Motor repair, coil and transformer shops bare the ends of enamelled copper wire before soldering them. One worker may do several hundred ends a day, in many gauges. A knife nicks the copper, and solvents and flames are unwelcome at the bench. These shops need a corded, handheld enamelled-wire stripper that one hand works while the other holds the wire.

It must take every gauge in the range without a change of parts, and its action must be adjustable by hand, so that thin wire survives. The copper should come out bare all round, with no visible nick. The user should see the wire at work, and the debris must leave the tool. The tool must stop when it is let go.

The user holds bare wire, so no single insulation fault may make that wire live. The benches are indoors and dusty. They supply 110 V AC, 50/60 Hz, through GB 1002 three-pin, 10 A outlets.

We build small electric tools. We mould, machine, press, wind coils and assemble electronics, and we buy castings, forgings, sintered parts, sheet metal, springs, rubber, plating and catalogue parts.

| Item | Target or limit |
|---|---|
| Copper diameter | 0.3 to 3.0 mm |
| Bared length | up to 50 mm |
| Length without cord | 280 mm at most |
| Width over everything | 70 mm at most |
| Mass without cord | 0.7 kg at most |
| Pull on the wire in use | 20 N |
| Pull on the cord | 60 N |
| Force to keep it running | 5 N at most |
| Access | a 12 mm finger reaches nothing live or moving |
| Works cost | 30 US dollars at most |
| Volume | 5,000 a year |

The designer's answer:

**What the wire asks for**

1. **Load cases.** The gauges span ten to one. The cutter must open past 3.0 mm and close inside 0.3 mm. The user draws the wire out with up to 20 N, and that force runs through cutter, shaft and front bearing into the housing. Whatever touches the wire also touches the user's hand, so I treat cutter and shaft as touchable metal.

**A cutter that finds its own size**

2. **Three scraping blades that close by themselves.** A fixed cutter bored for 3 mm stands (3.0 − 0.3) / 2 = 1.35 mm clear of the thinnest wire, so every gauge needs its own. Two brush wheels would take the range, but they need two spindles and bare only two sides at a time. Three blades at 120 degrees, spinning round the wire, bare it all round and centre it.

3. **Weighted arms supply the force.** Each blade sits on a lever pivoted 7 mm from the axis, with a heavy tail behind the pivot.
   - A tail weighs about 2.7 g. At 10,000 rpm it pulls outward with 0.0027 kg × 0.0076 m × (1,047 rad/s)² = 22 N.
   - After the losses to rod, blade and spring I estimate 5 to 8 N at the edge, still to be tested.
   - A swing of 5.3 degrees moves the edge by 19 mm × sin 5.3° − 5.2 mm × (1 − cos 5.3°) = 1.73 mm. That takes the opening from 3.6 mm to a circle of about 0.13 mm.
   - A spring under each arm opens it at low speed. The arms should close at about 3,500 rpm (estimate). A jammed head should therefore let go of the wire, which is to be tested.
   - The half lap that carries the blade is the arm's weakest section. With 8 N of pressure and a third of the 20 N pull, it sees (8 × 3.3 + 7 × 5.2) / 0.77 mm³ = 82 MPa, which is low for 42CrMo4. A jam on 3 mm wire adds up to 120 N mm / 3 / 1.5 mm = 27 N sideways on each blade, which bends and twists the lap. The bending alone is 27 × 3.3 / 0.37 mm³ = 240 MPa, so the arm's hardness after brazing has to be set, and the lap tested.

4. **A ring links the arms.** Free arms could close unevenly and push a thin wire off centre. A pin in each tail runs in a slot of a ring that turns on the hub, so all three move together. As drawn, the slot ends also stop the blades before they meet. Edge and ring lie about 19 mm either side of the pivot, so an error in the pivot's place shows double at the edge. Pivot and link-pin holes are held to a position of 0.05 mm. At worst that still moves an edge by 2 × 0.025 + 0.025 = 0.075 mm at its rear end, and by more at its front. It stops only 0.067 mm from the axis, so blades could meet. Closer holes, or sorting the heads by gauge, must be settled before release.

5. **The wire runs into the shaft.** A 50 mm end needs a straight pocket behind the blades. Ahead of a solid shaft, it would push the blades 19 mm further from the front bearing and use up most of the spare length. I bore the hub 3.5 mm and the 6 mm shaft 3.3 mm, to 63 mm from the tip.

**Speed from a 110 V bench**

6. **A series motor, directly coupled.** A two-pole induction motor can't pass 3,600 rpm on 60 Hz. The tails' pull goes with speed squared, so it would leave (3,600 / 10,000)² = 13% of it. A low-voltage motor behind a transformer would isolate the wire, but a 30 VA transformer weighs roughly half a kilogram, most of the mass limit. The series motor has a 24 mm rotor, 25 mm long, and takes about 110 V × 0.25 A = 27.5 VA on 3 mm wire (estimate), or about 25 W at a power factor of 0.9.

7. **Speed is the user's one setting.** A thumbwheel sets a rectifier and MOSFET chopper. A triac is simpler, but the lowest setting idles at about 4,000 rpm, close to where the blades open. The chopper adds duty as load rises, which holds the speed there. The plug also enters 220 V outlets, so the board measures the rectified peak: 110 V × √2 = 156 V on the right supply, 311 V on the wrong one. Above 225 V it keeps the MOSFET off. Its parts on the mains side must be rated for 400 V or more; the microswitch is rated for 250 V AC. The model has only the bare board and its potentiometer: neither this circuit nor the jam cut-out below is in it yet, and both must be added before release.

**Keeping the user's wire dead**

8. **Double insulation, no earth.** Earthing a spinning shaft through its ball bearings isn't dependable. Epoxy on the core and aramid slot wedges form the first barrier. The second is moulded compound between shaft and motor: 1.5 mm under the core, and 1.27 mm under the commutator, which adds its own phenolic hub.
   - The end turns would have only enamel and varnish over the moulding. A sleeve under each end, two turns of 0.25 mm aramid paper, is their first barrier. It leaves the front end turns 5.8 mm of their 6.3 mm depth, so a trial winding must show that they fit.
   - Brush dust could bridge the 5 mm of moulding between commutator and rear bearing. A bakelite collar with a 19 mm flange is bonded on there. The way over its surface is 2 + 1.5 + 4.5 + 3.3 + 0.2 = 11.5 mm. The cord's earth core is cut back and capped.

**A housing that opens like a book**

9. **Two halves, split along the axis.** A one-piece tube would hold the bearings truer, but wires and brush holders would go in blind. With halves, both are laid in from above, and the openings for button, brushes and wheel lie on the seam and need no slides. Flame-retardant PA6-GF30 with 2.4 mm walls keeps the mass down. Six screws close it, and the guard's M34 x 2 thread rings the split nose. The front seat is 18.94 mm for a 19 mm bearing, so the halves grip it. The rear bearing sits in a rubber cup that takes up misalignment.

10. **A clear guard with a dust window.** Polycarbonate lets the user see the wire. A window about 10 mm long, beside the blades, lets the dust fall out. Left open, it would let a fingertip reach the blades, and a smaller one would clog sooner. Four clear bars divide it into gaps that narrow to 3.3 mm or less, and leave about 70% of it open. Even a slim tip of 2 mm radius sinks only 2 mm − √(2² − 1.65²) mm = 0.87 mm into such a gap, and the blades pass 3.4 mm inside the guard's bore. Clogging has to be tested.

11. **Button and cord.** The return spring is compressed 3.9 mm at 0.42 N/mm, which gives 1.6 N at rest. Fully pressed, it is 5.3 × 0.42 + 1.5 N for the switch = 3.7 N. A clamp squeezes the 7 mm cord sheath to 6.3 mm ahead of the solder joints.

**How each family is made at 5,000 a year**

- Shells, fan, button, thumbwheel and cord clamp: injection moulded, with draft and straight pulls. Guard and nose cap need unscrewing cores, and the guard two slides.
- Hub and link ring: turned, with bore and faces in one chucking, then slotted.
- Arms, 15,000 a year: metal injection moulded, because tail, round rod and spring pocket would take many cuts. Flanks are ground and holes reamed.
- Blades: wire-cut from ground carbide strip, then bevelled. A flat outline needs no pressing die.
- Shaft: turned, knurled, hardened and ground.
- Motor cores: stamped laminations, epoxy coated, machine wound.
- Insulation and brush holders: thermoset pressed round their metal inserts. Brush caps: pressed bakelite. Brush tubes: sawn from square brass tube.
- Springs: coiled by the supplier. Speed board: etched, populated and varnished.
- Board shield, slot wedges and the aramid strips for the two sleeves: die cut.
- Dust collar: turned from bakelite rod.
- Bought: 626 bearings, rubber cup, commutator, brushes, microswitch, potentiometer, cord with plug, grommet, pins, circlip and screws.
- To keep to 30 dollars, leads are soldered without connectors. That saves parts but costs bench time.

**Order of assembly**

1. Braze the blades in a jig that locates on the pivot and link-pin holes. Build the head and gauge it shut.
2. Mould the insulation between shaft and core, and slip the two sleeves onto it. Press on the commutator; wind, varnish and skim. Bond on the dust collar, then balance.
3. Press on fan and bearings, add the cup, and pass the wound stator over from the rear.
4. Lay motor, switch, button and brush holders in the lower shell, and solder their leads.
5. Lay in cord and grommet. Solder the board, screw it down and clamp the cord.
6. Screw the shield into the upper shell, and close the shells with six screws.
7. Fit brushes and caps, then head, guard and nose cap. Test insulation, speed and a sample strip.

**Check against the brief**

| Target | Verdict |
|---|---|
| 0.3 to 3.0 mm, no change of parts | 3 mm met: the wire is about 3.1 mm over its enamel and the narrowest passage is 3.3 mm, so it must be straight. 0.3 mm not shown: the blades close to about 0.13 mm, or an estimated 0.26 mm with play and scatter, but the holes alone can make it 0.13 + 2 × 0.075 = 0.28 mm. Centring to be tested |
| 50 mm bared | Met: 50 mm behind the blades' rear ends, 57 mm from their front |
| Bare all round, no nick | To be tested |
| Adjustable for thin wire | To be tested; 0.3 mm wire may twist off above about 7,000 rpm, so it needs the low settings |
| No solvent or flame | Met |
| Wire visible | Met: guard and nose cap are clear |
| Debris leaves | To be tested |
| Stops when let go | Met: the button's spring opens the switch; run-down time to be tested |
| Length 280 mm | Met: 252 mm with grommet |
| Width 70 mm | Met: 59.2 mm from button to opposite brush cap |
| Mass 0.7 kg | Met: 0.56 kg |
| 20 N on the wire | To be tested: only a set screw's friction keeps the head from sliding off the shaft |
| 60 N on the cord | To be tested |
| Running force 5 N | Met: 3.7 N |
| 12 mm finger | Met by geometry: the bars in the dust window stop a fingertip short of the blades, and the vents are 3.1 mm wide at most |
| No single fault makes the wire live | To be tested, also with brush dust in the motor: core, end turns and commutator have two barriers each, and the collar makes the dust's way to the rear bearing 11.5 mm long instead of 5 mm |
| 110 V, GB 1002 | Met, but the same plug enters a 220 V outlet. There the speed board has to keep the MOSFET off; that circuit must still be added and tested |
| 30 US dollars | Not costed: parts and labour have to be added up before release; moulded halves, bought motor parts, soldered leads and a board without trimming serve it |
| 5,000 a year | The processes suit it, but the bench time per tool isn't known and has to be measured |
| Several hundred ends a day | Not shown: winding heat and the life of blades and brushes have to be tested |
| One hand works it | To be tried by users: the barrel is 53 mm thick at the button |

Two more weak spots remain. The bearings are specified as plain 626, which has no shields, so nothing seals them against dust; a sealed 626-2RS must take their place. In a jam the motor draws about 0.9 A. That is (0.9 / 0.25)² = 13 times the normal heat in the windings, so the chopper has to switch off by itself when the current stays above 0.6 A, and stay off until the button is released. The delay must outlast the run-up and is to be found by test.

**Three tests before release**

The armature's insulation must hold with brush dust on it, the board must refuse 220 V, and it must switch off in a jam. A failure of any of these can hurt the user, so the tool isn't released until all three are proved.

design.py (build123d, millimetres) builds the pieces and their assembly, and ends with product, the parts list, where each made piece names the folder of its shop programs. Its other words: bodies: what moves as one, the first standing still; joins: how the copies of a body hold; joints: a tree, each at 0 in the pose drawn; after: joints that move first; holds_by: the pair that keeps a setting, or hand, or load; stops: copies that meet at the end of a range; loops: pins that close a linkage; followers: pushed along until they touch; springs: their two ends; cables: drawn only; order: each copy with the way it comes from, and how far; show: about six seconds of the product at work; stands: false if it is held, hung or bolted down; along: threaded on before the wire is fixed; tube: a soft hose that may be pinched shut; in_place: wound, tied or threaded where it sits; yearly: how many are made in a year; spec: the ratings, loads, sizes and flows of such a product; harnesses: wires and cables with their ends, holds and runs, cut to length; tolerances: datums, sizes and fits that matter, by piece. Part 1 of 2:

FILE: design.py
"""Handheld enamelled-wire stripper: 110 V, 25 W, 10,000 rpm, for wire of 0.3 to 3 mm."""
import functools
import itertools
import math

from build123d import *


# x runs along the tool from the tip of the nose cap; the seam lies level with the axis.
LENGTH = 250
BARREL_R, GRIP_R, TAIL_R, FACE_R = 26.5, 25.3, 15.5, 20
NOSE_X, FACE_X, BARREL_X, STEP_X, STEP_L, DOME_X = 51, 63, 70, 134.5, 2.5, 220.5
NOSE_D, NOSE_PITCH, NOSE_END, NOSE_BORE, NECK_D, NECK_ROUND = 34, 2, 61.5, 27.5, 31.4, 1  # guard thread M34 x 2, half on each shell, and the relief behind it
THREAD_X, THREAD_TURNS, THREAD_DEPTH, THREAD_ROOT = 48.9, 7, 1.15, 0.3  # its groove crosses the far seam at THREAD_X
WALL, RIB, DRAFT = 2.4, 1.4, 0.6
LEAN = 0.05  # slope of the end faces, for draft
FLAT_X, FLAT_Z, RAMP_ANGLE, CROWN_R = 171, 19.3, 30, 22.6  # flat round the rear grille, and the crown that rises from it
LABEL_X, LABEL_L, LABEL_W, LABEL_DEPTH = 106, 38.5, 29, 0.6
VENT_XS, VENT_Y, VENT_L, VENT_W = (76.8, 82.3), 12.7, 16, 3
CROSS_VENTS, CROSS_VENT_W = ((166.2, 15.5), (170.8, 18.5)), 2.4  # place and length
GRILLE_X, GRILLE_PITCH, GRILLE_W, GRILLE_COUNT, GRILLE_DEPTH, GRILLE_OPEN, GRILLE_END = 176.5, 3.5, 2.1, 6, 0.8, (182, 213), 227.5
SCREWS = [(x, side * y) for x, y in ((69, 16), (170, 17), (228.5, 14.5)) for side in (1, -1)]
SCREW_D, SCREW_L, SHELL_SCREW_L, PILOT_D, BOSS_D, WELL_D, SPIGOT_H, SCREW_SEAT = 2.9, 9.5, 13, 2.4, 6.2, 6.2, 1.2, 3.2
LIPS = ((93, 132, BARREL_R), (93, 132, -BARREL_R), (173, 185, GRIP_R), (173, 219, -GRIP_R))  # from, to, outer face
LIP_W, LIP_H = 1.1, 1.5

# Guard
CAP_L, CAP_WALL, CAP_THREAD, CAP_PITCH, WIRE_HOLE, FUNNEL_D, FUNNEL_L = 5, 1.6, 24, 1, 3.5, 10, 4  # thread M24 x 1
GUARD_TIP_R, GUARD_WAIST, GUARD_COLLAR, GUARD_WALL = 13.5, (32.5, 14.5), (47.5, 19.2), 2
WINDOW_X, WINDOW_L, WINDOW_FLOOR, WINDOW_TURN = 11, 10, 7, 120
WINDOW_BARS, WINDOW_BAR_W = (-6.9, -2.3, 2.3, 6.9), 1.2  # their places across the window; the gaps narrow to 3.3 or less

# Cutter head
ARMS, ARM_TURN = 3, 60
HUB_X, COLLAR_X, WAIST_X, BOSS_X, SLEEVE_X = 25.5, 28, 33.5, 41, 50
HUB_D, HUB_NOSE_D, WAIST_D, HUB_BOSS_D = 20, 9, 7.5, 11
WIRE_BORE, LEAD_IN, SOCKET_X, SET_SCREW_X, SET_SCREW_D, SET_SCREW_L, EDGE = 3.5, 0.8, 43, 46.5, 2.5, 3, 0.3
SLOT_W, SLOT_FLOOR, SLOT_CORNER = 5, 4, 1.6
PIVOT_X, PIVOT_R, PIN_D, PIN_L, PIN_SEAT, PIVOT_HOLE = 31, 7, 2, 12, 1.98, 2.015  # the pin is tight in the hub and free in the arm
SHUT = 5.3  # from open, with the tails on the hub, to the ends of the link ring's slots, where the edges stand round a circle of 0.13
PIN_POSITION = 0.05  # zone of the holes for pivot and link pins, which set that circle
TOE, HEEL, TAIL_END, ROD_END = HUB_X - PIVOT_X, 3.3, 18.5, -19  # along the arm from its pin
ARM_W, NECK_TOP, NECK_SOLE, ROD_D, LAP_L, LAP_TIP_D = SLOT_W - 0.04, 2.8, -2.2, (3.2, 2.5), 3, 1.2
BLADE_R, BLADE_T, OPENING = 6.5, 1, 3.6
BEVEL = 45  # the edge's angle; the leading face is radial, so the rake is 0 and the clearance 45
SPRING_AT, SPRING_D, SPRING_WIRE, SPRING_COILS, SPRING_FITTED, SPRING_FREE = -3.2, 2.5, 0.4, 5, 4.3, 5.1  # the arms shut at 3,500 rpm
LINK_D, LINK_T, LINK_HUB_D, LINK_L, LINK_BORE, LINK_TURN, LINK_FLOAT = 23, 1.2, 12, 5, 9, 15, 0.2  # the flange behind the tails turns on the hub, and its three slots link the arms
LINK_Z, LINK_PIN_L, LINK_PIN_IN, LINK_SLOT, SLEEVE_D = 0.5, 6, 4, PIN_D + 0.12, LINK_BORE - 0.04  # a pin in each tail, so far above the pivot
CLIP_X, CLIP_T, CLIP_BORE, CLIP_GROOVE, CLIP_SLOT = SLEEVE_X + LINK_L + LINK_FLOAT, 1, 8.4, 8.6, 1.1  # circlip DIN 471 9 x 1, drawn free; it grips the groove's floor

# Series motor, double insulated from shaft and head
VOLTS, WATTS, AMPS, RPM, STALL = 110, 25, 0.25, 10000, 0.12  # at full load, on 3 mm wire; N m when the head jams, with 0.9 A
BEARING_XS, BEARING_BORE, BEARING_D, BEARING_W, BEARING_LIP, SEAT_SQUEEZE = (64, 156), 6, 19, 6, 15.5, 0.06  # bearing 626
CUP_D, CUP_L, CUP_FLOOR, CUP_SQUEEZE, FLOAT = 22, 7.5, 1, 0.4, 0.1  # rubber cup round the rear bearing
SHAFT_X, SHAFT_END, HEAD_SEAT_D, SHAFT_FLAT, FLAT_L, SHAFT_BORE, SHAFT_BORE_X = 44, BEARING_XS[1] + BEARING_W, 5.99, 2.5, 5, 3.3, 63
INSULATION_X, INSULATION_D, KNURL_XS = 83.5, 10.5, (77, 99)  # fan and insulation share one knurl
CORE_X, CORE_L, CORE_BORE, CORE_KEY, ROTOR_R, AIR_GAP = 101, 25, 9, 1, 12, 0.4
SLOTS, SLOT_RS, TOOTH_W, SLOT_MOUTH, LINING, END_LINING = 12, (6.7, 11), 1.5, 1.3, 0.3, 0.5
WEDGE_L, WEDGE_W, WEDGE_T = CORE_L + 3, 3, 0.25
WEDGE_R = math.sqrt(SLOT_RS[1]**2 - WEDGE_W**2 / 4) - WEDGE_T
STATOR_R, STATOR_FLAT, YOKE, POLE_W, SHOE_T, SHOE_Z, END_TURNS = 22, 19, 3.8, 13, 1.5, 6.5, 8
FAN_X, FAN_L, FAN_R, FAN_BLADES, FAN_BLADE_W, FAN_T, FAN_BORE, FAN_HUB_D, BAFFLE_X, BAFFLE_EYE = 75.5, 12.5, 11.4, 9, 4.3, 1.2, 5.98, 9, 90.5, 18
COMMUTATOR_X, COMMUTATOR_L, COMMUTATOR_R, COMMUTATOR_BORE, COMMUTATOR_SEAT, BAR_T = 138, 13, 7.5, 8.5, 8.55, 1.5
END_SLEEVE_X, END_SLEEVE_T = 90, 0.5  # two turns of aramid paper round the moulding, under the end turns
DUST_COLLAR_X, DUST_COLLAR_D, DUST_COLLAR_T, DUST_COLLAR_HUB_D = COMMUTATOR_X + COMMUTATOR_L, 19, 1.5, 10
DUST_COLLAR_L = BEARING_XS[1] - DUST_COLLAR_X - 0.2  # just clear of the rear bearing
BRUSH_X, BRUSH_W, CARBON_L, BRUSH_SPRING_L, BRUSH_PLATE_T = 146.5, 4, 11, 7, 0.6
TUBE_Y, TUBE_W, TUBE_WALL, KEY_Y, KEY_D = 9.2, 5, 0.45, 16.5, 2.5
TUBE_END = round(math.sqrt(COMMUTATOR_R**2 - BRUSH_W**2 / 4) + CARBON_L + BRUSH_SPRING_L, 2)
SHANK_Y, SHANK_W, HOLDER_Y, HOLDER_FLOOR, HOLDER_END, HOLDER_D, BRUSH_THREAD, BRUSH_PITCH = 14, 8.6, 18.5, 20, 25.8, 15, 12, 1
BRUSH_CAP_Y, BRUSH_CAP_BORE, BRUSH_CAP_RIM, BRUSH_CAP_TOP, BRUSH_BOSS_D, BRUSH_BOSS_Y = 20.6, 7.6, 27.8, 29, 16.5, 27.4

# Button and microswitch
BUTTON_X, BUTTON_D, BUTTON_TOP, BUTTON_BOSS_D, BUTTON_BOSS_Y = 79, 5.4, 30.2, 14.5, 28.2
BUTTON_SEAT, BUTTON_FLANGE_D, BUTTON_FLANGE_T, STROKE, PLUNGER_STROKE = 25, 11.4, 1.2, 1.4, 0.8  # the switch trips half way through its plunger's stroke
RETURN_D, RETURN_WIRE, RETURN_COILS, RETURN_FREE, RETURN_POCKET = 3.3, 0.3, 7, 10, 4.6  # return spring
SWITCH_L, SWITCH_H, SWITCH_T, SWITCH_TOP, SWITCH_PITCH, SWITCH_FREE, PLUNGER_X, TERMINAL_PITCH = 12.8, 6.5, 5.8, 5, 6.5, 5.9, -1.5, 5.08
SHROUD_Y, SHROUD_T, SHROUD_Z, VENT_FLOOR = -13, 1.2, 10.2, 11.5  # a wall and a roof shut the switch off from fan and vents
BUTTON_HIGH = BUTTON_TOP - BUTTON_SEAT + BUTTON_FLANGE_T
BUTTON_STOP = BUTTON_SEAT - BUTTON_FLANGE_T - STROKE
SWITCH_X, SWITCH_Y = BUTTON_X - PLUNGER_X, BUTTON_STOP + PLUNGER_STROKE - SWITCH_FREE
RETURN_FITTED = BUTTON_SEAT - BUTTON_FLANGE_T + RETURN_POCKET - SWITCH_Y - SWITCH_TOP

# Thumbwheel and speed board
WHEEL_X, WHEEL_Y, WHEEL_D, WHEEL_W, WHEEL_MARKS, WHEEL_TURN = 205, 13.5, 28, 4.4, 6, 265
BEZEL_L, BEZEL_W, BEZEL_Y, SCOOP_Y = 38, 14, 27.1, 24.6
JOURNAL_D, JOURNAL_TOP, STEM_D, STEM_FLATS = 3.4, 7, 4.4, 3.4
POT_W, POT_H, POT_PINS = 14, 6, ((-7.5, -5), (7.5, 0), (-7.5, 5))
BOARD_X, BOARD_SHOULDER, BOARD_END, BOARD_W, TONGUE_W, BOARD_T, BOARD_Z = 166, 175.5, 223, 41.6, 23, 1.6, -7.6
BOARD_SCREWS, BOARD_RESTS = ((181, 15), (218, -15)), ((181, -15), (219, 15))
PADS = {"switch": ((169, -8.4), (169, -2.8)), "motor": ((169, 2.8), (169, 8.4)), "mains": ((220, -6), (220, 0))}
SHIELD_X, SHIELD_END, SHIELD_W, SHIELD_T, SHIELD_Z, SHIELD_SCREWS = 165, 223, 27, 0.5, 9.5, ((176, 0), (218, 0))  # between grille and board

# Leads: each pair is pressed into notches of the lower shell, one lead over the other, below the seam
LEAD_D, NOTCH_W, NOTCH_MOUTH, NOTCH_RIB = 1.4, 1.2, 1, 5
NOTCHES = {"baffle": (BAFFLE_X, -18, -6), "stator": (CORE_X + CORE_L + 2.5, -22.5, -4.9),
           "near": (BEARING_XS[1] + 2, -14.6, -3.5), "far": (BEARING_XS[1] + 2, 14.6, -2.5)}  # the middle of the pair; the last two flank the rear bearing
LOOP_L, LOOP = 40, ((165, 14, -3), (177, 9, -2.5), (177, 7, 5.5), (169, 5.6, 5.5))  # from those two to the board

# Cord
CORD_D, GROMMET_HOLE, GROMMET_D, GROMMET_GROOVE = 7, 10, 14, 1.5
CLAMP_X, CLAMP_Y, CLAMP_T, CLAMP_BORE, SHEATH_L = 241, 8, 2.4, 6.3, 10  # the clamp squeezes the sheath by a tenth, so far from its end
TIE_BORE, TIE_W, TIE_T, TIE_TAIL = 21.5, 3, 0.8, 4  # twist tie round the hank
PLUG_T, PLUG_TILT = 15.5, 21
AXIS_Z = BARREL_R

LOW = (Align.CENTER, Align.CENTER, Align.MIN)
HIGH = (Align.CENTER, Align.CENTER, Align.MAX)


def turned(*points):
    """A round body about x, from its outline (x, r)."""
    with BuildPart() as body:
        with BuildSketch():
            Polygon(*points, align=None)
        revolve(axis=Axis.X)
    return body.part


def rod(x0, x1, d):
    return Solid.make_cylinder(d / 2, x1 - x0, Plane((x0, 0, 0), x_dir=(0, 0, -1), z_dir=(1, 0, 0)))


def point(x, d, angle):
    """A countersink or drill point of that diameter at x; a negative angle points to -x."""
    return turned((x, 0), (x, d / 2), (x + d / 2 / math.tan(math.radians(angle / 2)), 0))


def side_rod(x, y0, y1, d0, d1=None):
    """A cylinder or cone across the tool, with its axis in the seam."""
    plane = Plane((x, y0, 0), x_dir=(1, 0, 0), z_dir=(0, y1 - y0, 0))
    return Solid.make_cone(d0 / 2, d1 / 2, abs(y1 - y0), plane) if d1 else Solid.make_cylinder(d0 / 2, abs(y1 - y0), plane)


def rib(x, y, long, wide, tip=0, root=BARREL_R + 1, draft=DRAFT):
    """A drafted block of that size at its tip, which grows toward its root."""
    grow = 2 * abs(root - tip) * math.tan(math.radians(draft))
    with BuildPart() as block:
        with BuildSketch(Plane.XY.offset(root)):
            with Locations((x, y)):
                Rectangle(long + grow, wide + grow)
        extrude(amount=tip - root, taper=draft)
    return block.part


def post(x, y, d, tip=0, root=BARREL_R + 1):
    """A drafted round post of that size at its tip."""
    way = Plane((x, y, tip), z_dir=(0, 0, root - tip))
    return Solid.make_cone(d / 2, d / 2 + abs(root - tip) * math.tan(math.radians(DRAFT)), abs(root - tip), way)


def crown(inset):
    """The swelling under the rear grille."""
    r = CROWN_R - inset
    with BuildPart() as body:
        with BuildSketch():
            with BuildLine():
                Polyline((DOME_X + r, 0), (STEP_X, 0), (STEP_X, r), (DOME_X, r))
                RadiusArc((DOME_X, r), (DOME_X + r, 0), r)
            make_face()
        revolve(axis=Axis.X, revolution_arc=180)
    return body.part


def half_body(inset):
    """Half of the housing's outside (inset 0), or of the room inside it (inset WALL)."""
    barrel, grip, tail = (r - inset for r in (BARREL_R, GRIP_R, TAIL_R))
    neck = (DOME_X + math.sqrt(grip**2 - tail**2), tail)
    if inset:
        front = [(FACE_X + inset - LEAN * FACE_R, 0), (FACE_X + inset, FACE_R - 1), (BARREL_X + 1, barrel)]
        back = [(LENGTH - inset - 0.4, tail), (LENGTH - GROMMET_GROOVE, GROMMET_HOLE / 2), (LENGTH - GROMMET_GROOVE, 0)]
    else:
        lead_in = (NOSE_D - NECK_D) / 2
        front = [(NOSE_X - LEAN * NECK_D / 2, 0), (NOSE_X, NECK_D / 2), (NOSE_X + lead_in, NOSE_D / 2), (NOSE_END - lead_in, NOSE_D / 2), (NOSE_END, NECK_D / 2),
                 (FACE_X - LEAN * lead_in, NECK_D / 2), (FACE_X + LEAN * (FACE_R - NOSE_D / 2), FACE_R), (BARREL_X, barrel)]
        back = [(LENGTH - LEAN * (tail - GROMMET_HOLE / 2), tail), (LENGTH + LEAN * GROMMET_HOLE / 2, 0)]
    step = STEP_X - inset / 4
    with BuildPart() as body:
        with BuildSketch() as outline:
            with BuildLine():
                Polyline(neck, *back, *front, (step, barrel), (step + STEP_L, grip), (DOME_X, grip))
                RadiusArc((DOME_X, grip), neck, grip)
            make_face()
            if not inset:
                fillet(outline.vertices().sort_by_distance((*back[0], 0))[0], 1.5)
                fillet(outline.vertices().filter_by_position(Axis.X, NOSE_END, FACE_X).group_by(Axis.Y)[0], NECK_ROUND)
        revolve(axis=Axis.X, revolution_arc=180)
        with BuildPart(mode=Mode.SUBTRACT):  # ramp and flat round the crown
            x, z = FLAT_X - inset / 4, FLAT_Z - inset
            run = 10 / math.tan(math.radians(RAMP_ANGLE))
            with BuildSketch(Plane.XZ):
                Polygon((x, z), (LENGTH, z), (LENGTH, z + 10), (x - run, z + 10), align=None)
            extrude(amount=BARREL_R, both=True)
            add(crown(inset), mode=Mode.SUBTRACT)
        if inset:  # round where ramp and flat meet the wall
            middles = [(edge, edge @ 0.5) for edge in body.edges()]
            on_wall = [(edge, at) for edge, at in middles if Vector(max(at.X - DOME_X, 0), at.Y, at.Z).length > grip - 0.1]
            rim = [edge for edge, at in on_wall if at.X > x - run and at.Z > z - 0.1]
            fillet(rim, WALL / 2)
    return body.part


def thread_groove(lower):
    """The half turns of the guard thread's groove in one shell; each runs out through the seam at both ends."""
    flank, past = (THREAD_DEPTH + 0.2) * math.tan(math.radians(30)), 0.05
    with BuildPart() as groove:
        with BuildLine():
            Helix(NOSE_PITCH, (0.5 + 2 * past) * NOSE_PITCH, NOSE_D / 2)
        with BuildSketch(Plane.XZ):
            root, mouth = NOSE_D / 2 - THREAD_DEPTH, NOSE_D / 2 + 0.2
            Polygon((root, -THREAD_ROOT / 2), (mouth, -THREAD_ROOT / 2 - flank), (mouth, THREAD_ROOT / 2 + flank), (root, THREAD_ROOT / 2), align=None)
        sweep(is_frenet=True)
    turns = [k + lower / 2 - past for k in range(THREAD_TURNS - lower)]
    return [Plane.YZ.offset(THREAD_X + turn * NOSE_PITCH) * Rot(0, 0, 360 * turn) * groove.part for turn in turns]


@functools.cache
def shell_room(lower):
    """All that is hollow in a half shell, seen from the seam: the room less its ribs and bosses, with seats and openings."""
    front, rear = BEARING_XS
    cup_ribs = (rear + 2, rear + CUP_L)
    with BuildPart() as room:
        add(half_body(WALL))
        with BuildPart(mode=Mode.SUBTRACT):  # ribs and bosses
            add(rib(front + BEARING_W, 0, WALL, 2 * BARREL_R))
            add([rib(front + BEARING_W / 2, side * BEARING_D / 4, BEARING_W, RIB) for side in (1, -1)])
            add([rib(x - BOSS_D / 2, y, BOSS_D / 2, BOSS_D - WALL) for x, y in SCREWS[:2]])
            add([rib(x, 0, WALL, CUP_D + 3) for x in cup_ribs])
            add([rib(sum(cup_ribs) / 2, side * CUP_D / 3, cup_ribs[1] - cup_ribs[0], RIB) for side in (1, -1)])
            for x in (CORE_X, CORE_X + CORE_L):
                add(rib(x, 0, WALL, 34))
            add(rib(BAFFLE_X, 0, RIB, 2 * BARREL_R))
            add(rib((front + BEARING_W + BAFFLE_X) / 2, SHROUD_Y, BAFFLE_X - front - BEARING_W, SHROUD_T))
            add(rib(sum(VENT_XS) / 2, SHROUD_Y - 6, VENT_XS[1] - VENT_XS[0] + VENT_W + 2 * SHROUD_T, 13.6, SHROUD_Z, draft=3))
            for side in (1, -1):
                add(rib(BRUSH_X, side * (HOLDER_Y - 0.15 - RIB / 2), HOLDER_D, RIB))
                add(rib(SWITCH_X + side * SWITCH_PITCH / 2, -SWITCH_Y - 3.7, 1.9, 10, SWITCH_T / 2 + (0 if lower else 0.15)))
            for x, y in SCREWS:
                add(post(x, y, WELL_D + 2 * RIB if lower else BOSS_D))
            for x, y in SCREWS[2:]:
                add(rib(x, y + math.copysign(6, y), RIB, 12, 2))
            if lower:
                add(rib(CLAMP_X, 0, WALL, 2 * TAIL_R))
                add([rib(x, y, RIB, NOTCH_RIB) for x, y, _ in NOTCHES.values()])
                add(rib(VENT_XS[0] - 3.8, SHROUD_Y - 6.4, 3, 12.8, SHROUD_Z))  # joins the switch's roof to the screw's well
                add([post(CLAMP_X, y, BOSS_D) for y in (CLAMP_Y, -CLAMP_Y)])
                add([post(x, y, BOSS_D, -BOARD_Z) for x, y in BOARD_SCREWS])
                add([post(x, y, 2.4, -BOARD_Z) for x, y in BOARD_RESTS])
            else:
                add(post(WHEEL_X, WHEEL_Y, JOURNAL_D + 2.8, WHEEL_W / 2 + 0.3))
                add([post(x, y, BOSS_D, SHIELD_Z + SHIELD_T) for x, y in SHIELD_SCREWS])
        add(turned((NOSE_X - 3, 0), (NOSE_X - 3, NOSE_BORE / 2), (NOSE_END, NOSE_BORE / 2), (NOSE_END + 1.5, 0)))  # room for the head
        add(rod(front - 0.05, front + BEARING_W + 0.05, BEARING_D - SEAT_SQUEEZE))  # seat for the front bearing 626, which the front screws draw shut
        add(rod(rear, rear + CUP_L + FLOAT, CUP_D - CUP_SQUEEZE))  # seat for the rear bearing's cup
        add([rod(x - 2, x + BEARING_W + 3.5, BEARING_LIP) for x in BEARING_XS])
        with BuildSketch(Plane.YZ.offset(CORE_X - 0.1)):
            Circle(STATOR_R)
            Rectangle(2 * BARREL_R, 2 * STATOR_FLAT, mode=Mode.INTERSECT)
        extrude(amount=CORE_L + 0.2)
        add([rod(CORE_X - 2, CORE_X - 0.1, 2 * STATOR_FLAT + 2), rod(CORE_X + CORE_L + 0.1, CORE_X + CORE_L + 2, 2 * STATOR_FLAT + 2)])
        add(rod(BAFFLE_X - 1.2, BAFFLE_X + 1.2, BAFFLE_EYE))
        for side in (1, -1):
            add(rib(BRUSH_X, side * (HOLDER_Y - 1), SHANK_W + 0.1, 3, SHANK_W / 2 + 0.05, -1))
            add(side_rod(BRUSH_X, side * (HOLDER_Y - 0.05), side * (HOLDER_END + 0.05), HOLDER_D + 0.1))
            add(side_rod(BRUSH_X, side * HOLDER_END, side * (BRUSH_BOSS_Y + 2), BRUSH_THREAD + 0.4))
        add(side_rod(BUTTON_X, -BUTTON_STOP, -BUTTON_SEAT, BUTTON_FLANGE_D + 1.2))  # the flange stops on the switch's ribs
        add(side_rod(BUTTON_X, -BUTTON_SEAT, -BUTTON_BOSS_Y - 2, BUTTON_D + 0.2))
        add(post(WHEEL_X, WHEEL_Y, WHEEL_D + 1, WHEEL_W / 2 + 0.4, -1))
        with BuildSketch(Plane.XZ.offset(-SCOOP_Y)):  # scoop for the thumb
            with Locations((WHEEL_X, 0)):
                Trapezoid(BEZEL_L - 11, WHEEL_W / 2 + 1.5, 85, align=LOW[1:])
        with BuildSketch(Plane.XZ.offset(-BEZEL_Y - 2)):
            with Locations((WHEEL_X, 0)):
                Trapezoid(BEZEL_L + 2, BEZEL_W / 2, 85, align=LOW[1:])
        loft()
        add(rod(LENGTH - 3, LENGTH + 2, GROMMET_HOLE))
        if lower:
            add(rod(CLAMP_X - 2, CLAMP_X + 2, CLAMP_BORE))
            for x, y, z in NOTCHES.values():  # a slot with a flared mouth
                add([rib(x, y, WALL, NOTCH_W, LEAD_D - z, -1), rib(x, y, WALL, NOTCH_W - 0.2, NOTCH_MOUTH, -0.5, 25)])
            add([post(x, y, BOSS_D + 0.3, SPIGOT_H, -1) for x, y in SCREWS[:1] + SCREWS[-1:]])
            add([post(CLAMP_X, y, PILOT_D - 0.1, SCREW_L - 1, -1) for y in (CLAMP_Y, -CLAMP_Y)])
            add([post(x, y, PILOT_D - 0.1, SCREW_L - BOARD_Z - 0.6, 0) for x, y in BOARD_SCREWS])
        else:
            add([post(x, y, PILOT_D - 0.15, SHELL_SCREW_L, -1) for x, y in SCREWS])
            add([post(WHEEL_X, WHEEL_Y, JOURNAL_D + 0.3, 15, 0)])
            add([post(x, y, PILOT_D - 0.1, SHIELD_Z + SCREW_L + 0.6, SHIELD_Z) for x, y in SHIELD_SCREWS])
            for x0, x1, y in LIPS:
                add(rib((x0 + x1) / 2, y - math.copysign(WALL - LIP_W / 2 + 0.2, y), x1 - x0 + 0.4, LIP_W + 0.6, LIP_H + 0.2, -1))
    return room.part


def half_shell(lower):
    with BuildPart() as shell:
        add(half_body(0))
        for side in (1, -1):
            add(side_rod(BRUSH_X, side * (GRIP_R - 2.2), side * BRUSH_BOSS_Y, BRUSH_BOSS_D + 2, BRUSH_BOSS_D))
        add(side_rod(BUTTON_X, -BARREL_R + 2, -BUTTON_BOSS_Y, BUTTON_BOSS_D + 1, BUTTON_BOSS_D))
        add(rib(WHEEL_X, BEZEL_Y - 2.1, BEZEL_L - 0.2, 4, BEZEL_W / 2, 0, 1))  # frame round the thumbwheel
        split(bisect_by=Plane.XY)
        with BuildPart(mode=Mode.SUBTRACT) as label:
            with BuildSketch():
                with Locations((LABEL_X, 0)):
                    RectangleRounded(LABEL_L, LABEL_W, 2.5)
            extrude(amount=BARREL_R + 1)
            add(rod(BARREL_X, STEP_X, 2 * (BARREL_R - LABEL_DEPTH)), mode=Mode.SUBTRACT)
            chamfer(label.faces().filter_by(GeomType.CYLINDER).sort_by(SortBy.AREA)[-1].edges(), 1.5 * LABEL_DEPTH)
        with BuildPart(mode=Mode.SUBTRACT):  # grooves of the rear grille
            with BuildSketch():
                with Locations(((GRILLE_X + LENGTH) / 2, 0)), GridLocations(0, GRILLE_PITCH, 1, GRILLE_COUNT):
                    SlotOverall(LENGTH - GRILLE_X, GRILLE_W)
                with Locations((GRILLE_END - 40, 0)):
                    SlotOverall(80, (GRILLE_COUNT + 0.5) * GRILLE_PITCH, mode=Mode.INTERSECT)
            extrude(amount=BARREL_R)
            add(crown(GRILLE_DEPTH), mode=Mode.SUBTRACT)
        if not lower:  # air inlets; under the board the grille is blind
            with BuildSketch(Plane.XY.offset(FLAT_Z - WALL - 0.5)):
                with Locations((sum(GRILLE_OPEN) / 2, 0)), GridLocations(0, GRILLE_PITCH, 1, GRILLE_COUNT):
                    Rectangle(GRILLE_OPEN[1] - GRILLE_OPEN[0], GRILLE_W)
                for x, long in CROSS_VENTS:
                    with Locations((x, 0)):
                        SlotOverall(long, CROSS_VENT_W, rotation=90)
            extrude(amount=10, mode=Mode.SUBTRACT)
        with BuildSketch(Plane.XY.offset(BARREL_R)):  # air outlets round the fan
            with Locations([(x, y) for x in VENT_XS for y in (VENT_Y, -VENT_Y)]):
                SlotOverall(VENT_L + 0.2, VENT_W + 0.1, rotation=90)
        extrude(amount=VENT_FLOOR - BARREL_R, taper=1, mode=Mode.SUBTRACT)
        add(shell_room(lower), mode=Mode.SUBTRACT)
    return shell.part


@functools.cache
def make_upper_shell():
    with BuildPart() as shell:
        add(half_shell(False))
        add(thread_groove(False), mode=Mode.SUBTRACT)
        with Locations(*SCREWS[:1], *SCREWS[-1:]):  # two spigots set the halves to each other
            Cylinder(BOSS_D / 2, SPIGOT_H, align=HIGH)
            Cylinder(SCREW_D / 2 + 0.15, SPIGOT_H, align=HIGH, mode=Mode.SUBTRACT)
    return shell.part


@functools.cache
def make_lower_shell():
    with BuildPart() as shell:
        add(half_shell(True))
        for x0, x1, y in LIPS:
            with Locations(((x0 + x1) / 2, y - math.copysign(WALL - LIP_W / 2, y))):
                Box(x1 - x0, LIP_W, LIP_H, align=HIGH)
        with Locations([(SWITCH_X + side * SWITCH_PITCH / 2, -SWITCH_Y, SWITCH_T / 2) for side in (1, -1)]):
            Cylinder(0.95, 3, align=HIGH)  # pegs for the switch
        add([post(x, y, WELL_D, SCREW_SEAT) for x, y in SCREWS], mode=Mode.SUBTRACT)
        with Locations(*SCREWS):
            Cylinder(SCREW_D / 2 + 0.2, SCREW_SEAT, align=LOW, mode=Mode.SUBTRACT)
        mirror(about=Plane.XY, mode=Mode.REPLACE)
        add(thread_groove(True), mode=Mode.SUBTRACT)
    return shell.part


def guard_bore():
    """The inside of the guard, as (x, r)."""
    (waist_x, waist_r), (collar_x, _) = GUARD_WAIST, GUARD_COLLAR
    tip = CAP_THREAD / 2 - CAP_WALL
    return [(CAP_WALL, tip - 0.1), (CAP_L + 0.5, tip), (CAP_L + 2, GUARD_TIP_R - GUARD_WALL + 0.1), (waist_x + 0.3, waist_r - GUARD_WALL), (collar_x + 0.3, NOSE_D / 2), (FACE_X, NOSE_D / 2)]


def guard_window():
    """The notch through which the dust falls out."""
    with BuildPart() as notch:
        with BuildSketch(Plane.XZ) as side:
            with Locations((WINDOW_X, WINDOW_FLOOR)):
                Trapezoid(WINDOW_L + 0.7, 20, 88, rotation=180, align=(Align.CENTER, Align.MAX))
            fillet(side.vertices().group_by(Axis.Y)[0], 2)
        extrude(amount=FACE_R, both=True)
        add([rib(WINDOW_X, y, 2 * WINDOW_L, WINDOW_BAR_W, FACE_R, 0) for y in WINDOW_BARS], mode=Mode.SUBTRACT)  # bars that keep fingertips from the blades
    return notch.part


def make_guard():
    with BuildPart() as guard:
        add(turned(*guard_bore(), (FACE_X, GUARD_COLLAR[1] + 0.3), GUARD_COLLAR, GUARD_WAIST, (CAP_L + 0.1, GUARD_TIP_R), (CAP_L + 0.1, CAP_THREAD / 2), (CAP_WALL, CAP_THREAD / 2)))
        add(guard_window(), mode=Mode.SUBTRACT)
    return guard.part


def make_nose_cap():
    with BuildPart() as cap:
        add(turned((0, FUNNEL_D / 2), (0, GUARD_TIP_R - 0.1), (CAP_L, GUARD_TIP_R), (CAP_L, CAP_THREAD / 2), (CAP_WALL, CAP_THREAD / 2), (CAP_WALL, FUNNEL_D / 2 + 0.7),
                   (FUNNEL_L, WIRE_HOLE / 2 + 1.3), (FUNNEL_L, WIRE_HOLE / 2), (FUNNEL_L - 1, WIRE_HOLE / 2)))
        fillet(cap.edges().group_by(Axis.X)[0].sort_by(SortBy.LENGTH)[-1], 0.8)
    return cap.part


HUB_RIM = [(HUB_X, HUB_NOSE_D), (COLLAR_X, HUB_D), (WAIST_X, WAIST_D), (BOSS_X, HUB_BOSS_D), (SLEEVE_X, SLEEVE_D), (BEARING_XS[0], None)]  # each diameter from its x on
PITCHES = [360 / ARMS * k for k in range(ARMS)]


def make_hub():
    with BuildPart() as hub:
        add([rod(x0, x1, d) for (x0, d), (x1, _) in zip(HUB_RIM, HUB_RIM[1:])])
        add([rod(HUB_X, SOCKET_X, WIRE_BORE), rod(SOCKET_X, BEARING_XS[0], BEARING_BORE)], mode=Mode.SUBTRACT)
        chamfer(hub.edges().group_by(Axis.X)[-1], EDGE)
        add(rod(CLIP_X, CLIP_X + CLIP_SLOT, HUB_D) - rod(CLIP_X, CLIP_X + CLIP_SLOT, CLIP_GROOVE), mode=Mode.SUBTRACT)
        add([point(HUB_X, WIRE_BORE + 2 * LEAD_IN, 90), point(SOCKET_X, BEARING_BORE, -118)], mode=Mode.SUBTRACT)
        with BuildSketch(Plane.YZ.offset(HUB_X)):
            with PolarLocations(SLOT_FLOOR, ARMS, 90):
                RectangleRounded(HUB_D, SLOT_W, SLOT_CORNER, align=(Align.MIN, Align.CENTER))
        extrude(amount=WAIST_X - HUB_X, mode=Mode.SUBTRACT)
        with Locations([Rot(turn, 0, 0) * Pos(PIVOT_X, 0, PIVOT_R) for turn in PITCHES]):
            Cylinder(PIN_SEAT / 2, HUB_D, rotation=(90, 0, 0), mode=Mode.SUBTRACT)
        with Locations((SET_SCREW_X, 0, 0)):
            Cylinder(SET_SCREW_D / 2, HUB_BOSS_D, align=HIGH, mode=Mode.SUBTRACT)
    return hub.part


def make_arm(finished=True):
    """About its pin: the blade lies toward -x, the weight toward +x, the tool's axis below."""
    wide = ARM_W if finished else ARM_W + 0.2
    with BuildPart() as arm:
        with BuildSketch(Plane.YZ.offset(TOE)) as neck:
            with Locations((0, (NECK_TOP + NECK_SOLE) / 2)):
                Rectangle(ARM_W + 0.2, NECK_TOP - NECK_SOLE)
            fillet(neck.vertices().group_by(Axis.Y)[0], SLOT_CORNER + 0.2)
        extrude(amount=HEEL - TOE)
        chamfer(arm.edges().group_by(Axis.X)[0].sort_by(Axis.Z)[-1], 0.8)
        with BuildSketch(Plane.YZ.offset(HEEL)):
            with Locations((0, -PIVOT_R)):
                Circle(HUB_D / 2)
                Circle(HUB_BOSS_D / 2, mode=Mode.SUBTRACT)
            Rectangle(ARM_W + 0.2, 10, mode=Mode.INTERSECT)
        extrude(amount=TAIL_END - HEEL)
        Box(3 * TAIL_END, wide, 10, mode=Mode.INTERSECT)  # the flanks are ground
        add(turned((ROD_END - LAP_L, 0), (TOE, 0), (TOE, ROD_D[0] / 2), (ROD_END, ROD_D[1] / 2), (ROD_END - LAP_L, LAP_TIP_D / 2)))
        with Locations((ROD_END, 0, 0)):  # half lap, to which the blade is brazed
            Box(2 * LAP_L, ARM_W, ARM_W, align=(Align.MAX, Align.MIN, Align.CENTER), mode=Mode.SUBTRACT)
        with Locations((SPRING_AT, 0, SLOT_FLOOR + SPRING_FITTED - PIVOT_R)):
            Cylinder(SPRING_D / 2 + 0.15, SPRING_FITTED, align=HIGH, mode=Mode.SUBTRACT)
        if finished:
            Cylinder(PIVOT_HOLE / 2, 2 * ARM_W, rotation=(90, 0, 0), mode=Mode.SUBTRACT)
            floor = TAIL_END - LINK_PIN_IN - 1
            with Locations((0, 0, LINK_Z)):
                add([rod(floor, TAIL_END, PIN_SEAT), point(floor, PIN_SEAT, -118)], mode=Mode.SUBTRACT)
    return arm.part


BLADE_TIP = (BLADE_R * math.cos(math.radians(SHUT)), BLADE_R * math.sin(math.radians(SHUT)))  # the edge lies along the wire when the arm is shut


def make_blade():
    with BuildPart() as blade:
        with BuildSketch():
            with BuildLine():
                Polyline((0, BLADE_R), (0, 0), BLADE_TIP)
                RadiusArc(BLADE_TIP, (0, BLADE_R), -BLADE_R)
            make_face()
        extrude(amount=BLADE_T)
        with Locations(Rot(0, 0, SHUT) * Rot(BEVEL, 0, 0)):
            Box(3 * BLADE_R, BLADE_R, BLADE_R, align=LOW, mode=Mode.SUBTRACT)
    return blade.part


# A slot of the link ring, seen along x: where the tail's pin stands with the arm open, and where the slot's end stops it
LINK_OUT = PIVOT_R + (SLEEVE_X + LINK_T - PIVOT_X) * math.tan(math.radians(SHUT)) + (LINK_Z + PIN_D / 2) / math.cos(math.radians(SHUT)) - LINK_SLOT / 2
LINK_OPEN, LINK_SHUT = Vector(0, PIVOT_R + LINK_Z), Vector(0, LINK_OUT).rotate(Axis.Z, -LINK_TURN)
LINK_WAY = (LINK_SHUT - LINK_OPEN).normalized()
LINK_IN = LINK_OPEN - LINK_WAY * 0.3


def make_link_ring():
    with BuildPart() as ring:
        add([rod(SLEEVE_X, SLEEVE_X + LINK_T, LINK_D), rod(SLEEVE_X, SLEEVE_X + LINK_L, LINK_HUB_D)])
        add([rod(SLEEVE_X, SLEEVE_X + LINK_L, LINK_BORE), point(SLEEVE_X, LINK_BORE + 2 * EDGE, 90)], mode=Mode.SUBTRACT)
        with BuildSketch(Plane.YZ.offset(SLEEVE_X)), PolarLocations(0, ARMS):
            SlotCenterPoint((LINK_IN + LINK_SHUT) / 2, LINK_SHUT, LINK_SLOT)
        extrude(amount=LINK_T, mode=Mode.SUBTRACT)
    return ring.part


def make_arm_spring():
    return make_ring(SPRING_D - 2 * SPRING_WIRE, SPRING_D, SPRING_FITTED)


SHAFT_STEPS = [(SHAFT_X, BEARING_XS[0] - 0.5, HEAD_SEAT_D), (BEARING_XS[0] - 0.5, SHAFT_END, BEARING_BORE)]


def make_shaft():
    with BuildPart() as shaft:
        add([rod(*step) for step in SHAFT_STEPS])
        rims = shaft.edges().filter_by(GeomType.CIRCLE)
        chamfer([rims.sort_by(Axis.X)[0], rims.sort_by(Axis.X)[-1]], EDGE)
        add([rod(SHAFT_X, SHAFT_BORE_X, SHAFT_BORE), point(SHAFT_BORE_X, SHAFT_BORE, 118), point(SHAFT_X, SHAFT_BORE + 2 * EDGE, 90)], mode=Mode.SUBTRACT)  # lets the wire in for a strip of 50
        with Locations((SHAFT_X, 0, -SHAFT_FLAT)):
            Box(2 * FLAT_L, BEARING_BORE, 2, align=HIGH, mode=Mode.SUBTRACT)
    return shaft.part


@functools.cache
def make_armature_core():
    with BuildPart() as core:
        with BuildSketch(Plane.YZ):
            Circle(ROTOR_R)
            Circle(SLOT_RS[1], mode=Mode.SUBTRACT)
            with PolarLocations(ROTOR_R, SLOTS, 180 / SLOTS):
                Rectangle(3, SLOT_MOUTH, mode=Mode.SUBTRACT)
            with PolarLocations(0, SLOTS):
                Rectangle(SLOT_RS[1] + 0.3, TOOTH_W, align=(Align.MIN, Align.CENTER))
            Circle(SLOT_RS[0])
            Circle(CORE_BORE / 2, mode=Mode.SUBTRACT)
            with PolarLocations(CORE_BORE / 2, 2):  # the insulation keys into two notches
                Circle(CORE_KEY / 2, mode=Mode.SUBTRACT)
        extrude(amount=CORE_L)
    return core.part


def make_shaft_insulation(seat_d=COMMUTATOR_SEAT):
    """It is moulded between shaft and core, and gives fan, commutator and rear bearing their shoulders."""
    with BuildPart() as tube:
        add([rod(INSULATION_X, CORE_X, CORE_BORE), rod(CORE_X, COMMUTATOR_X, INSULATION_D), rod(COMMUTATOR_X, BEARING_XS[1], seat_d)])
        add([make_shaft(), Pos(CORE_X, 0, 0) * make_armature_core()], mode=Mode.SUBTRACT)
    return tube.part


def make_front_sleeve():
    """Both sleeves lie between the moulding and the end turns."""
    return make_ring(CORE_BORE, CORE_BORE + 2 * END_SLEEVE_T, CORE_X - END_LINING - END_SLEEVE_X)


def make_rear_sleeve():
    return make_ring(INSULATION_D, INSULATION_D + 2 * END_SLEEVE_T, COMMUTATOR_X - CORE_X - CORE_L - END_LINING)


def make_dust_collar():
    """Its flange bars the way of brush dust from the commutator to the rear bearing."""
    with BuildPart() as collar:
        add([rod(0, DUST_COLLAR_T, DUST_COLLAR_D), rod(0, DUST_COLLAR_L, DUST_COLLAR_HUB_D)])
        add(rod(0, DUST_COLLAR_L, COMMUTATOR_SEAT), mode=Mode.SUBTRACT)
    return collar.part


def make_armature_winding():
    top, hooks = SLOT_RS[1] - 0.2, COMMUTATOR_X - CORE_X
    front, low = CORE_BORE / 2 + END_SLEEVE_T, INSULATION_D / 2 + END_SLEEVE_T
    with BuildPart() as winding:
        with BuildSketch() as section:
            Polygon((1 - END_TURNS, front), (0, front), (0, low), (hooks - 4, low), (hooks, COMMUTATOR_R - 1), (hooks, COMMUTATOR_R + 0.8), (hooks - 5, COMMUTATOR_R + 0.8), (CORE_L + END_TURNS - 2, top), (1 - END_TURNS, top), align=None)
            fillet(section.vertices().group_by(Axis.Y)[-1], 3)
        revolve(axis=Axis.X)
        with BuildSketch(Plane.YZ):  # flat under the wedges
            RegularPolygon(WEDGE_R, SLOTS, major_radius=False)
        extrude(amount=hooks + 1, both=True, mode=Mode.INTERSECT)
        with BuildSketch(Plane.YZ.offset(-END_LINING)):  # room for the core with its epoxy lining
            Circle(SLOT_RS[0])
            with PolarLocations(0, SLOTS):
                Rectangle(ROTOR_R, TOOTH_W + 2 * LINING, align=(Align.MIN, Align.CENTER))
        extrude(amount=CORE_L + 2 * END_LINING, mode=Mode.SUBTRACT)
        add(make_armature_core(), mode=Mode.SUBTRACT)
    return winding.part


def make_slot_wedge():
    with BuildPart() as wedge:
        Box(WEDGE_L, WEDGE_W, WEDGE_T, align=LOW)
    return wedge.part


@functools.cache
def make_stator_core():
    bore = ROTOR_R + AIR_GAP
    with BuildPart() as core:
        with BuildSketch(Plane.YZ):
            Circle(STATOR_R)
            Rectangle(2 * STATOR_R + 1, 2 * STATOR_FLAT, mode=Mode.INTERSECT)
            with BuildSketch(mode=Mode.SUBTRACT):  # two windows for the coils, between the poles
                Circle(STATOR_R - YOKE)
                Rectangle(2 * STATOR_R, 2 * (STATOR_FLAT - YOKE), mode=Mode.INTERSECT)
                Rectangle(POLE_W, 2 * STATOR_R, mode=Mode.SUBTRACT)
                Circle(bore + SHOE_T, mode=Mode.SUBTRACT)
                Rectangle(2 * (bore + SHOE_T + 1), 2 * SHOE_Z)
                Circle(bore)
        extrude(amount=CORE_L)
    return core.part


def make_field_coil():
    with BuildPart() as coil:
        with BuildSketch(Plane.XY.offset(SHOE_Z)):
            with Locations((CORE_L / 2, 0)):
                RectangleRounded(CORE_L + 2 * END_TURNS, 2 * STATOR_FLAT - 2, END_TURNS - 0.5)
                Rectangle(CORE_L, POLE_W, mode=Mode.SUBTRACT)
        extrude(amount=STATOR_FLAT)
        add(rod(-END_TURNS - 1, CORE_L + END_TURNS + 1, 2 * (STATOR_R - YOKE)), mode=Mode.INTERSECT)
        add([rod(-END_TURNS - 1, CORE_L + END_TURNS + 1, 2 * (ROTOR_R + AIR_GAP + SHOE_T)), make_stator_core()], mode=Mode.SUBTRACT)
    return coil.part


def make_fan():
    """Its back plate lies on z = 0; its hub reaches from the front bearing to the insulation."""
    with BuildPart() as fan:
        Cylinder(FAN_R, FAN_T + 0.2, align=LOW)
        with PolarLocations(FAN_R - 1 - FAN_BLADE_W / 2, FAN_BLADES):
            add(rib(0, 0, FAN_BLADE_W, FAN_T - 0.2, FAN_L, 0))
        add([post(0, 0, FAN_HUB_D, x - FAN_X, 0) for x in (BEARING_XS[0] + BEARING_W, INSULATION_X)])
        plate = fan.faces().filter_by(Plane.XY).sort_by(SortBy.AREA)[-2:]
        fillet([edge for side in plate for root in side.inner_wires() for edge in root.edges()], FAN_T / 2)
        Cylinder(FAN_BORE / 2, 2 * FAN_L, mode=Mode.SUBTRACT)
    return fan.part


def make_brush_tube(keyed=True):
    """Tube, holder, cap and brush stand along z, which is counted from the motor's axis."""
    with BuildPart() as tube:
        with BuildSketch(Plane.XY.offset(TUBE_Y)):
            Rectangle(TUBE_W, TUBE_W)
            Rectangle(TUBE_W - 2 * TUBE_WALL, TUBE_W - 2 * TUBE_WALL, mode=Mode.SUBTRACT)
        extrude(amount=TUBE_END - TUBE_Y)
        if keyed:  # the holder is moulded into two holes
            with Locations((0, 0, KEY_Y)):
                add(rod(-TUBE_W, TUBE_W, KEY_D), mode=Mode.SUBTRACT)
    return tube.part


def make_brush_holder():
    with BuildPart() as holder:
        add(rib(0, 0, SHANK_W - 0.12, SHANK_W - 0.12, SHANK_Y, HOLDER_Y))
        add(post(0, 0, HOLDER_D - 0.15, HOLDER_Y, HOLDER_END))
        with Locations((0, 0, HOLDER_FLOOR)):
            Cylinder(BRUSH_THREAD / 2, HOLDER_END, align=LOW, mode=Mode.SUBTRACT)
        Box(TUBE_W - 2 * TUBE_WALL, TUBE_W - 2 * TUBE_WALL, HOLDER_END, align=LOW, mode=Mode.SUBTRACT)
        add(make_brush_tube(), mode=Mode.SUBTRACT)
    return holder.part

def make_brush_cap():
    r, bore, seat = BRUSH_THREAD / 2, BRUSH_CAP_BORE / 2, TUBE_END + BRUSH_PLATE_T
    with BuildPart() as cap:
        with BuildSketch(Plane.XZ):
            with BuildLine():
                Polyline((0, BRUSH_CAP_TOP), (0, seat), (bore, seat), (bore + 0.1, BRUSH_CAP_Y), (r, BRUSH_CAP_Y), (r, BRUSH_CAP_RIM))
                TangentArc((0, BRUSH_CAP_TOP), (r, BRUSH_CAP_RIM), tangent=(1, 0))
            make_face()
        revolve(axis=Axis.Z)
        add(rib(0, 0, 8, 1.2, BRUSH_CAP_TOP - 1.6, BRUSH_CAP_TOP + 1, 2), mode=Mode.SUBTRACT)  # screwdriver slot
    return cap.part


def make_button():
    """The flange's back lies on z = 0."""
    with BuildPart() as button:
        Cylinder(BUTTON_FLANGE_D / 2, BUTTON_FLANGE_T, align=LOW)
        add(post(0, 0, BUTTON_D - 0.1, BUTTON_HIGH, 0))
        fillet(button.edges().sort_by(Axis.Z)[-1], 0.8)
        add(post(0, 0, RETURN_D + 0.3, RETURN_POCKET, 0), mode=Mode.SUBTRACT)
        add(post(0, 0, 2, 0, RETURN_POCKET))  # presses the plunger, through the spring
    return button.part


def make_button_spring():
    return make_ring(RETURN_D - 2 * RETURN_WIRE, RETURN_D, RETURN_FITTED)


def make_thumbwheel():
    mark, r = WHEEL_TURN / (WHEEL_MARKS - 1), WHEEL_D / 2
    first = 90 - mark / 2
    with BuildPart() as wheel:
        with BuildSketch(Plane.XY.offset(-WHEEL_W / 2)):
            Circle(r)
            for k in range(WHEEL_MARKS):  # a tick on a plain land for each speed, and grip flutes between them
                with PolarLocations(r, 1, first + k * mark):
                    Rectangle(0.6, 0.6, mode=Mode.SUBTRACT)
                with PolarLocations(r + 0.1, 6, first + k * mark + 12, mark - 24, endpoint=True):
                    Circle(0.55, mode=Mode.SUBTRACT)
        extrude(amount=WHEEL_W)
        add(post(0, 0, WHEEL_D - 4, 0.5, -WHEEL_W), mode=Mode.SUBTRACT)  # dished over the potentiometer
        add(post(0, 0, JOURNAL_D - 0.1, JOURNAL_TOP, 1))
        with BuildSketch(Plane.XY.offset(0.5)):  # stem with two flats
            Circle(STEM_D / 2)
            Rectangle(STEM_D + 1, STEM_FLATS, mode=Mode.INTERSECT)
        extrude(amount=-4.5)
    return wheel.part


def make_cord_clamp():
    with BuildPart() as clamp:
        with BuildSketch():
            SlotCenterToCenter(2 * CLAMP_Y, BOSS_D, rotation=90)
        extrude(amount=CLAMP_BORE, taper=1)
        with BuildSketch(Plane.YZ):
            Rectangle(2 * TAIL_R, 2 * CLAMP_T)
            Circle(CLAMP_BORE / 2 + CLAMP_T)
            Circle(CLAMP_BORE / 2, mode=Mode.SUBTRACT)
        extrude(amount=BOSS_D, both=True, mode=Mode.INTERSECT)
        with GridLocations(0, 2 * CLAMP_Y, 1, 2):
            Cylinder(SCREW_D / 2 + 0.2, CLAMP_BORE, align=LOW, mode=Mode.SUBTRACT)
    return clamp.part


BOARD_OUTLINE = [(x, side * y) for side in (-1, 1) for x, y in ((BOARD_X, TONGUE_W / 2), (BOARD_SHOULDER, TONGUE_W / 2), (BOARD_SHOULDER, BOARD_W / 2), (BOARD_END, BOARD_W / 2))[::-side]]
BOARD_HOLE, BOARD_CORNER = 3.2, 1
SHIELD_OUTLINE = [(SHIELD_X, -SHIELD_W / 2), (SHIELD_END, -SHIELD_W / 2), (SHIELD_END, SHIELD_W / 2),
                  *[(WHEEL_X + x, SHIELD_W / 2 - y) for x, y in ((3.5, 0), (3.5, 3.5), (-3.5, 3.5), (-3.5, 0))], (SHIELD_X, SHIELD_W / 2)]  # notched round the wheel's post


def panel(corners, holes, thick):
    with BuildPart() as body:
        with BuildSketch() as outline:
            Polygon(*corners, align=None)
            fillet(outline.vertices(), BOARD_CORNER)
            with Locations(*holes):
                Circle(BOARD_HOLE / 2, mode=Mode.SUBTRACT)
        extrude(amount=thick)
    return body.part


def make_speed_board():
    return panel(BOARD_OUTLINE, BOARD_SCREWS, BOARD_T)


def make_board_shield():
    return panel(SHIELD_OUTLINE, SHIELD_SCREWS, SHIELD_T)


# Bought parts


def make_ring(bore, d, wide=BEARING_W):
    with BuildPart() as ring:
        Cylinder(d / 2, wide, align=LOW)
        Cylinder(bore / 2, wide, align=LOW, mode=Mode.SUBTRACT)
    return ring.part


def make_bearing_cup():
    with BuildPart() as cup:
        add(rod(0, CUP_L, CUP_D))
        add([rod(0, BEARING_W, BEARING_D - 0.2), rod(0, CUP_L - CUP_FLOOR, BEARING_LIP)], mode=Mode.SUBTRACT)
    return cup.part


def make_circlip():
    r = CLIP_BORE / 2
    with BuildPart() as clip:
        with BuildSketch():
            with Locations((0, 0.35)):
                Circle(r + 1.35)
            with Locations((0, -r - 1)):
                RectangleRounded(7.4, 3.6, 1)  # lugs
            Circle(r, mode=Mode.SUBTRACT)
            Rectangle(2, 2 * CLIP_GROOVE, align=(Align.CENTER, Align.MAX), mode=Mode.SUBTRACT)
            with Locations((0, -r - 1.4)), GridLocations(4.7, 0, 2, 1):
                Circle(0.6, mode=Mode.SUBTRACT)
        extrude(amount=CLIP_T)
    return clip.part


def make_pan_screw(long):
    d, head, high, tip, tip_d = SCREW_D, 5.5, 2.4, 2.3, 0.6
    with BuildPart() as screw:
        Cylinder(head / 2, high, align=LOW)
        fillet(screw.edges().sort_by(Axis.Z)[-1], 0.4 * high)
        Cylinder(d / 2, long - tip, align=HIGH)
        with Locations((0, 0, -long)):
            Cone(tip_d / 2, d / 2, tip, align=LOW)
        with Locations((0, 0, high)), PolarLocations(0, 2, 0, 180):
            Box(head / 2, d / 4, high / 2, align=HIGH, mode=Mode.SUBTRACT)
    return screw.part


def make_set_screw():
    with BuildPart() as screw:
        Cylinder(SET_SCREW_D / 2, SET_SCREW_L, align=HIGH)
        chamfer(screw.edges().sort_by(Axis.Z)[0], 0.3)
        with BuildSketch():
            RegularPolygon(0.65, 6, major_radius=False)
        extrude(amount=-1.2, mode=Mode.SUBTRACT)
    return screw.part


def make_dowel_pin(long):
    with BuildPart() as pin:
        Cylinder(PIN_D / 2, long, align=LOW)
        fillet(pin.edges().sort_by(Axis.Z)[-1], 0.16)
        chamfer(pin.edges().sort_by(Axis.Z)[0], 0.35, 0.09, reference=pin.faces().filter_by(GeomType.CYLINDER)[0])
    return pin.part


def make_commutator_hub():
    with BuildPart() as hub:
        add(rod(0, COMMUTATOR_L, 2 * (COMMUTATOR_R - BAR_T)))
        add(rod(0, COMMUTATOR_L, COMMUTATOR_BORE), mode=Mode.SUBTRACT)
    return hub.part


def make_commutator_bars():
    r = COMMUTATOR_R
    with BuildPart() as bars:
        add(turned((0, r - BAR_T), (COMMUTATOR_L, r - BAR_T), (COMMUTATOR_L, r), (2, r), (2, r + 1), (0, r + 1)))
        with BuildSketch(Plane.YZ):
            with PolarLocations(r, SLOTS, 180 / SLOTS):
                Rectangle(4, 0.4)
        extrude(amount=COMMUTATOR_L, mode=Mode.SUBTRACT)
    return bars.part


def make_brush_plate():
    """Plate, lead, spring and carbon are counted from the plate's outer face toward the commutator."""
    with BuildPart() as plate:
        Box(BRUSH_W + 1.5, BRUSH_W + 1.5, BRUSH_PLATE_T, align=LOW)
        fillet(plate.edges().filter_by(Axis.Z), 1)
        Cylinder(0.85, BRUSH_PLATE_T + 1, align=LOW)  # rivet that grips the lead
    return plate.part


def make_brush_lead():
    with BuildPart() as wire:
        with Locations((0, 0, BRUSH_PLATE_T + 1)):
            Cylinder(0.45, BRUSH_SPRING_L - 1, align=LOW)  # without its slack for the wear
    return wire.part
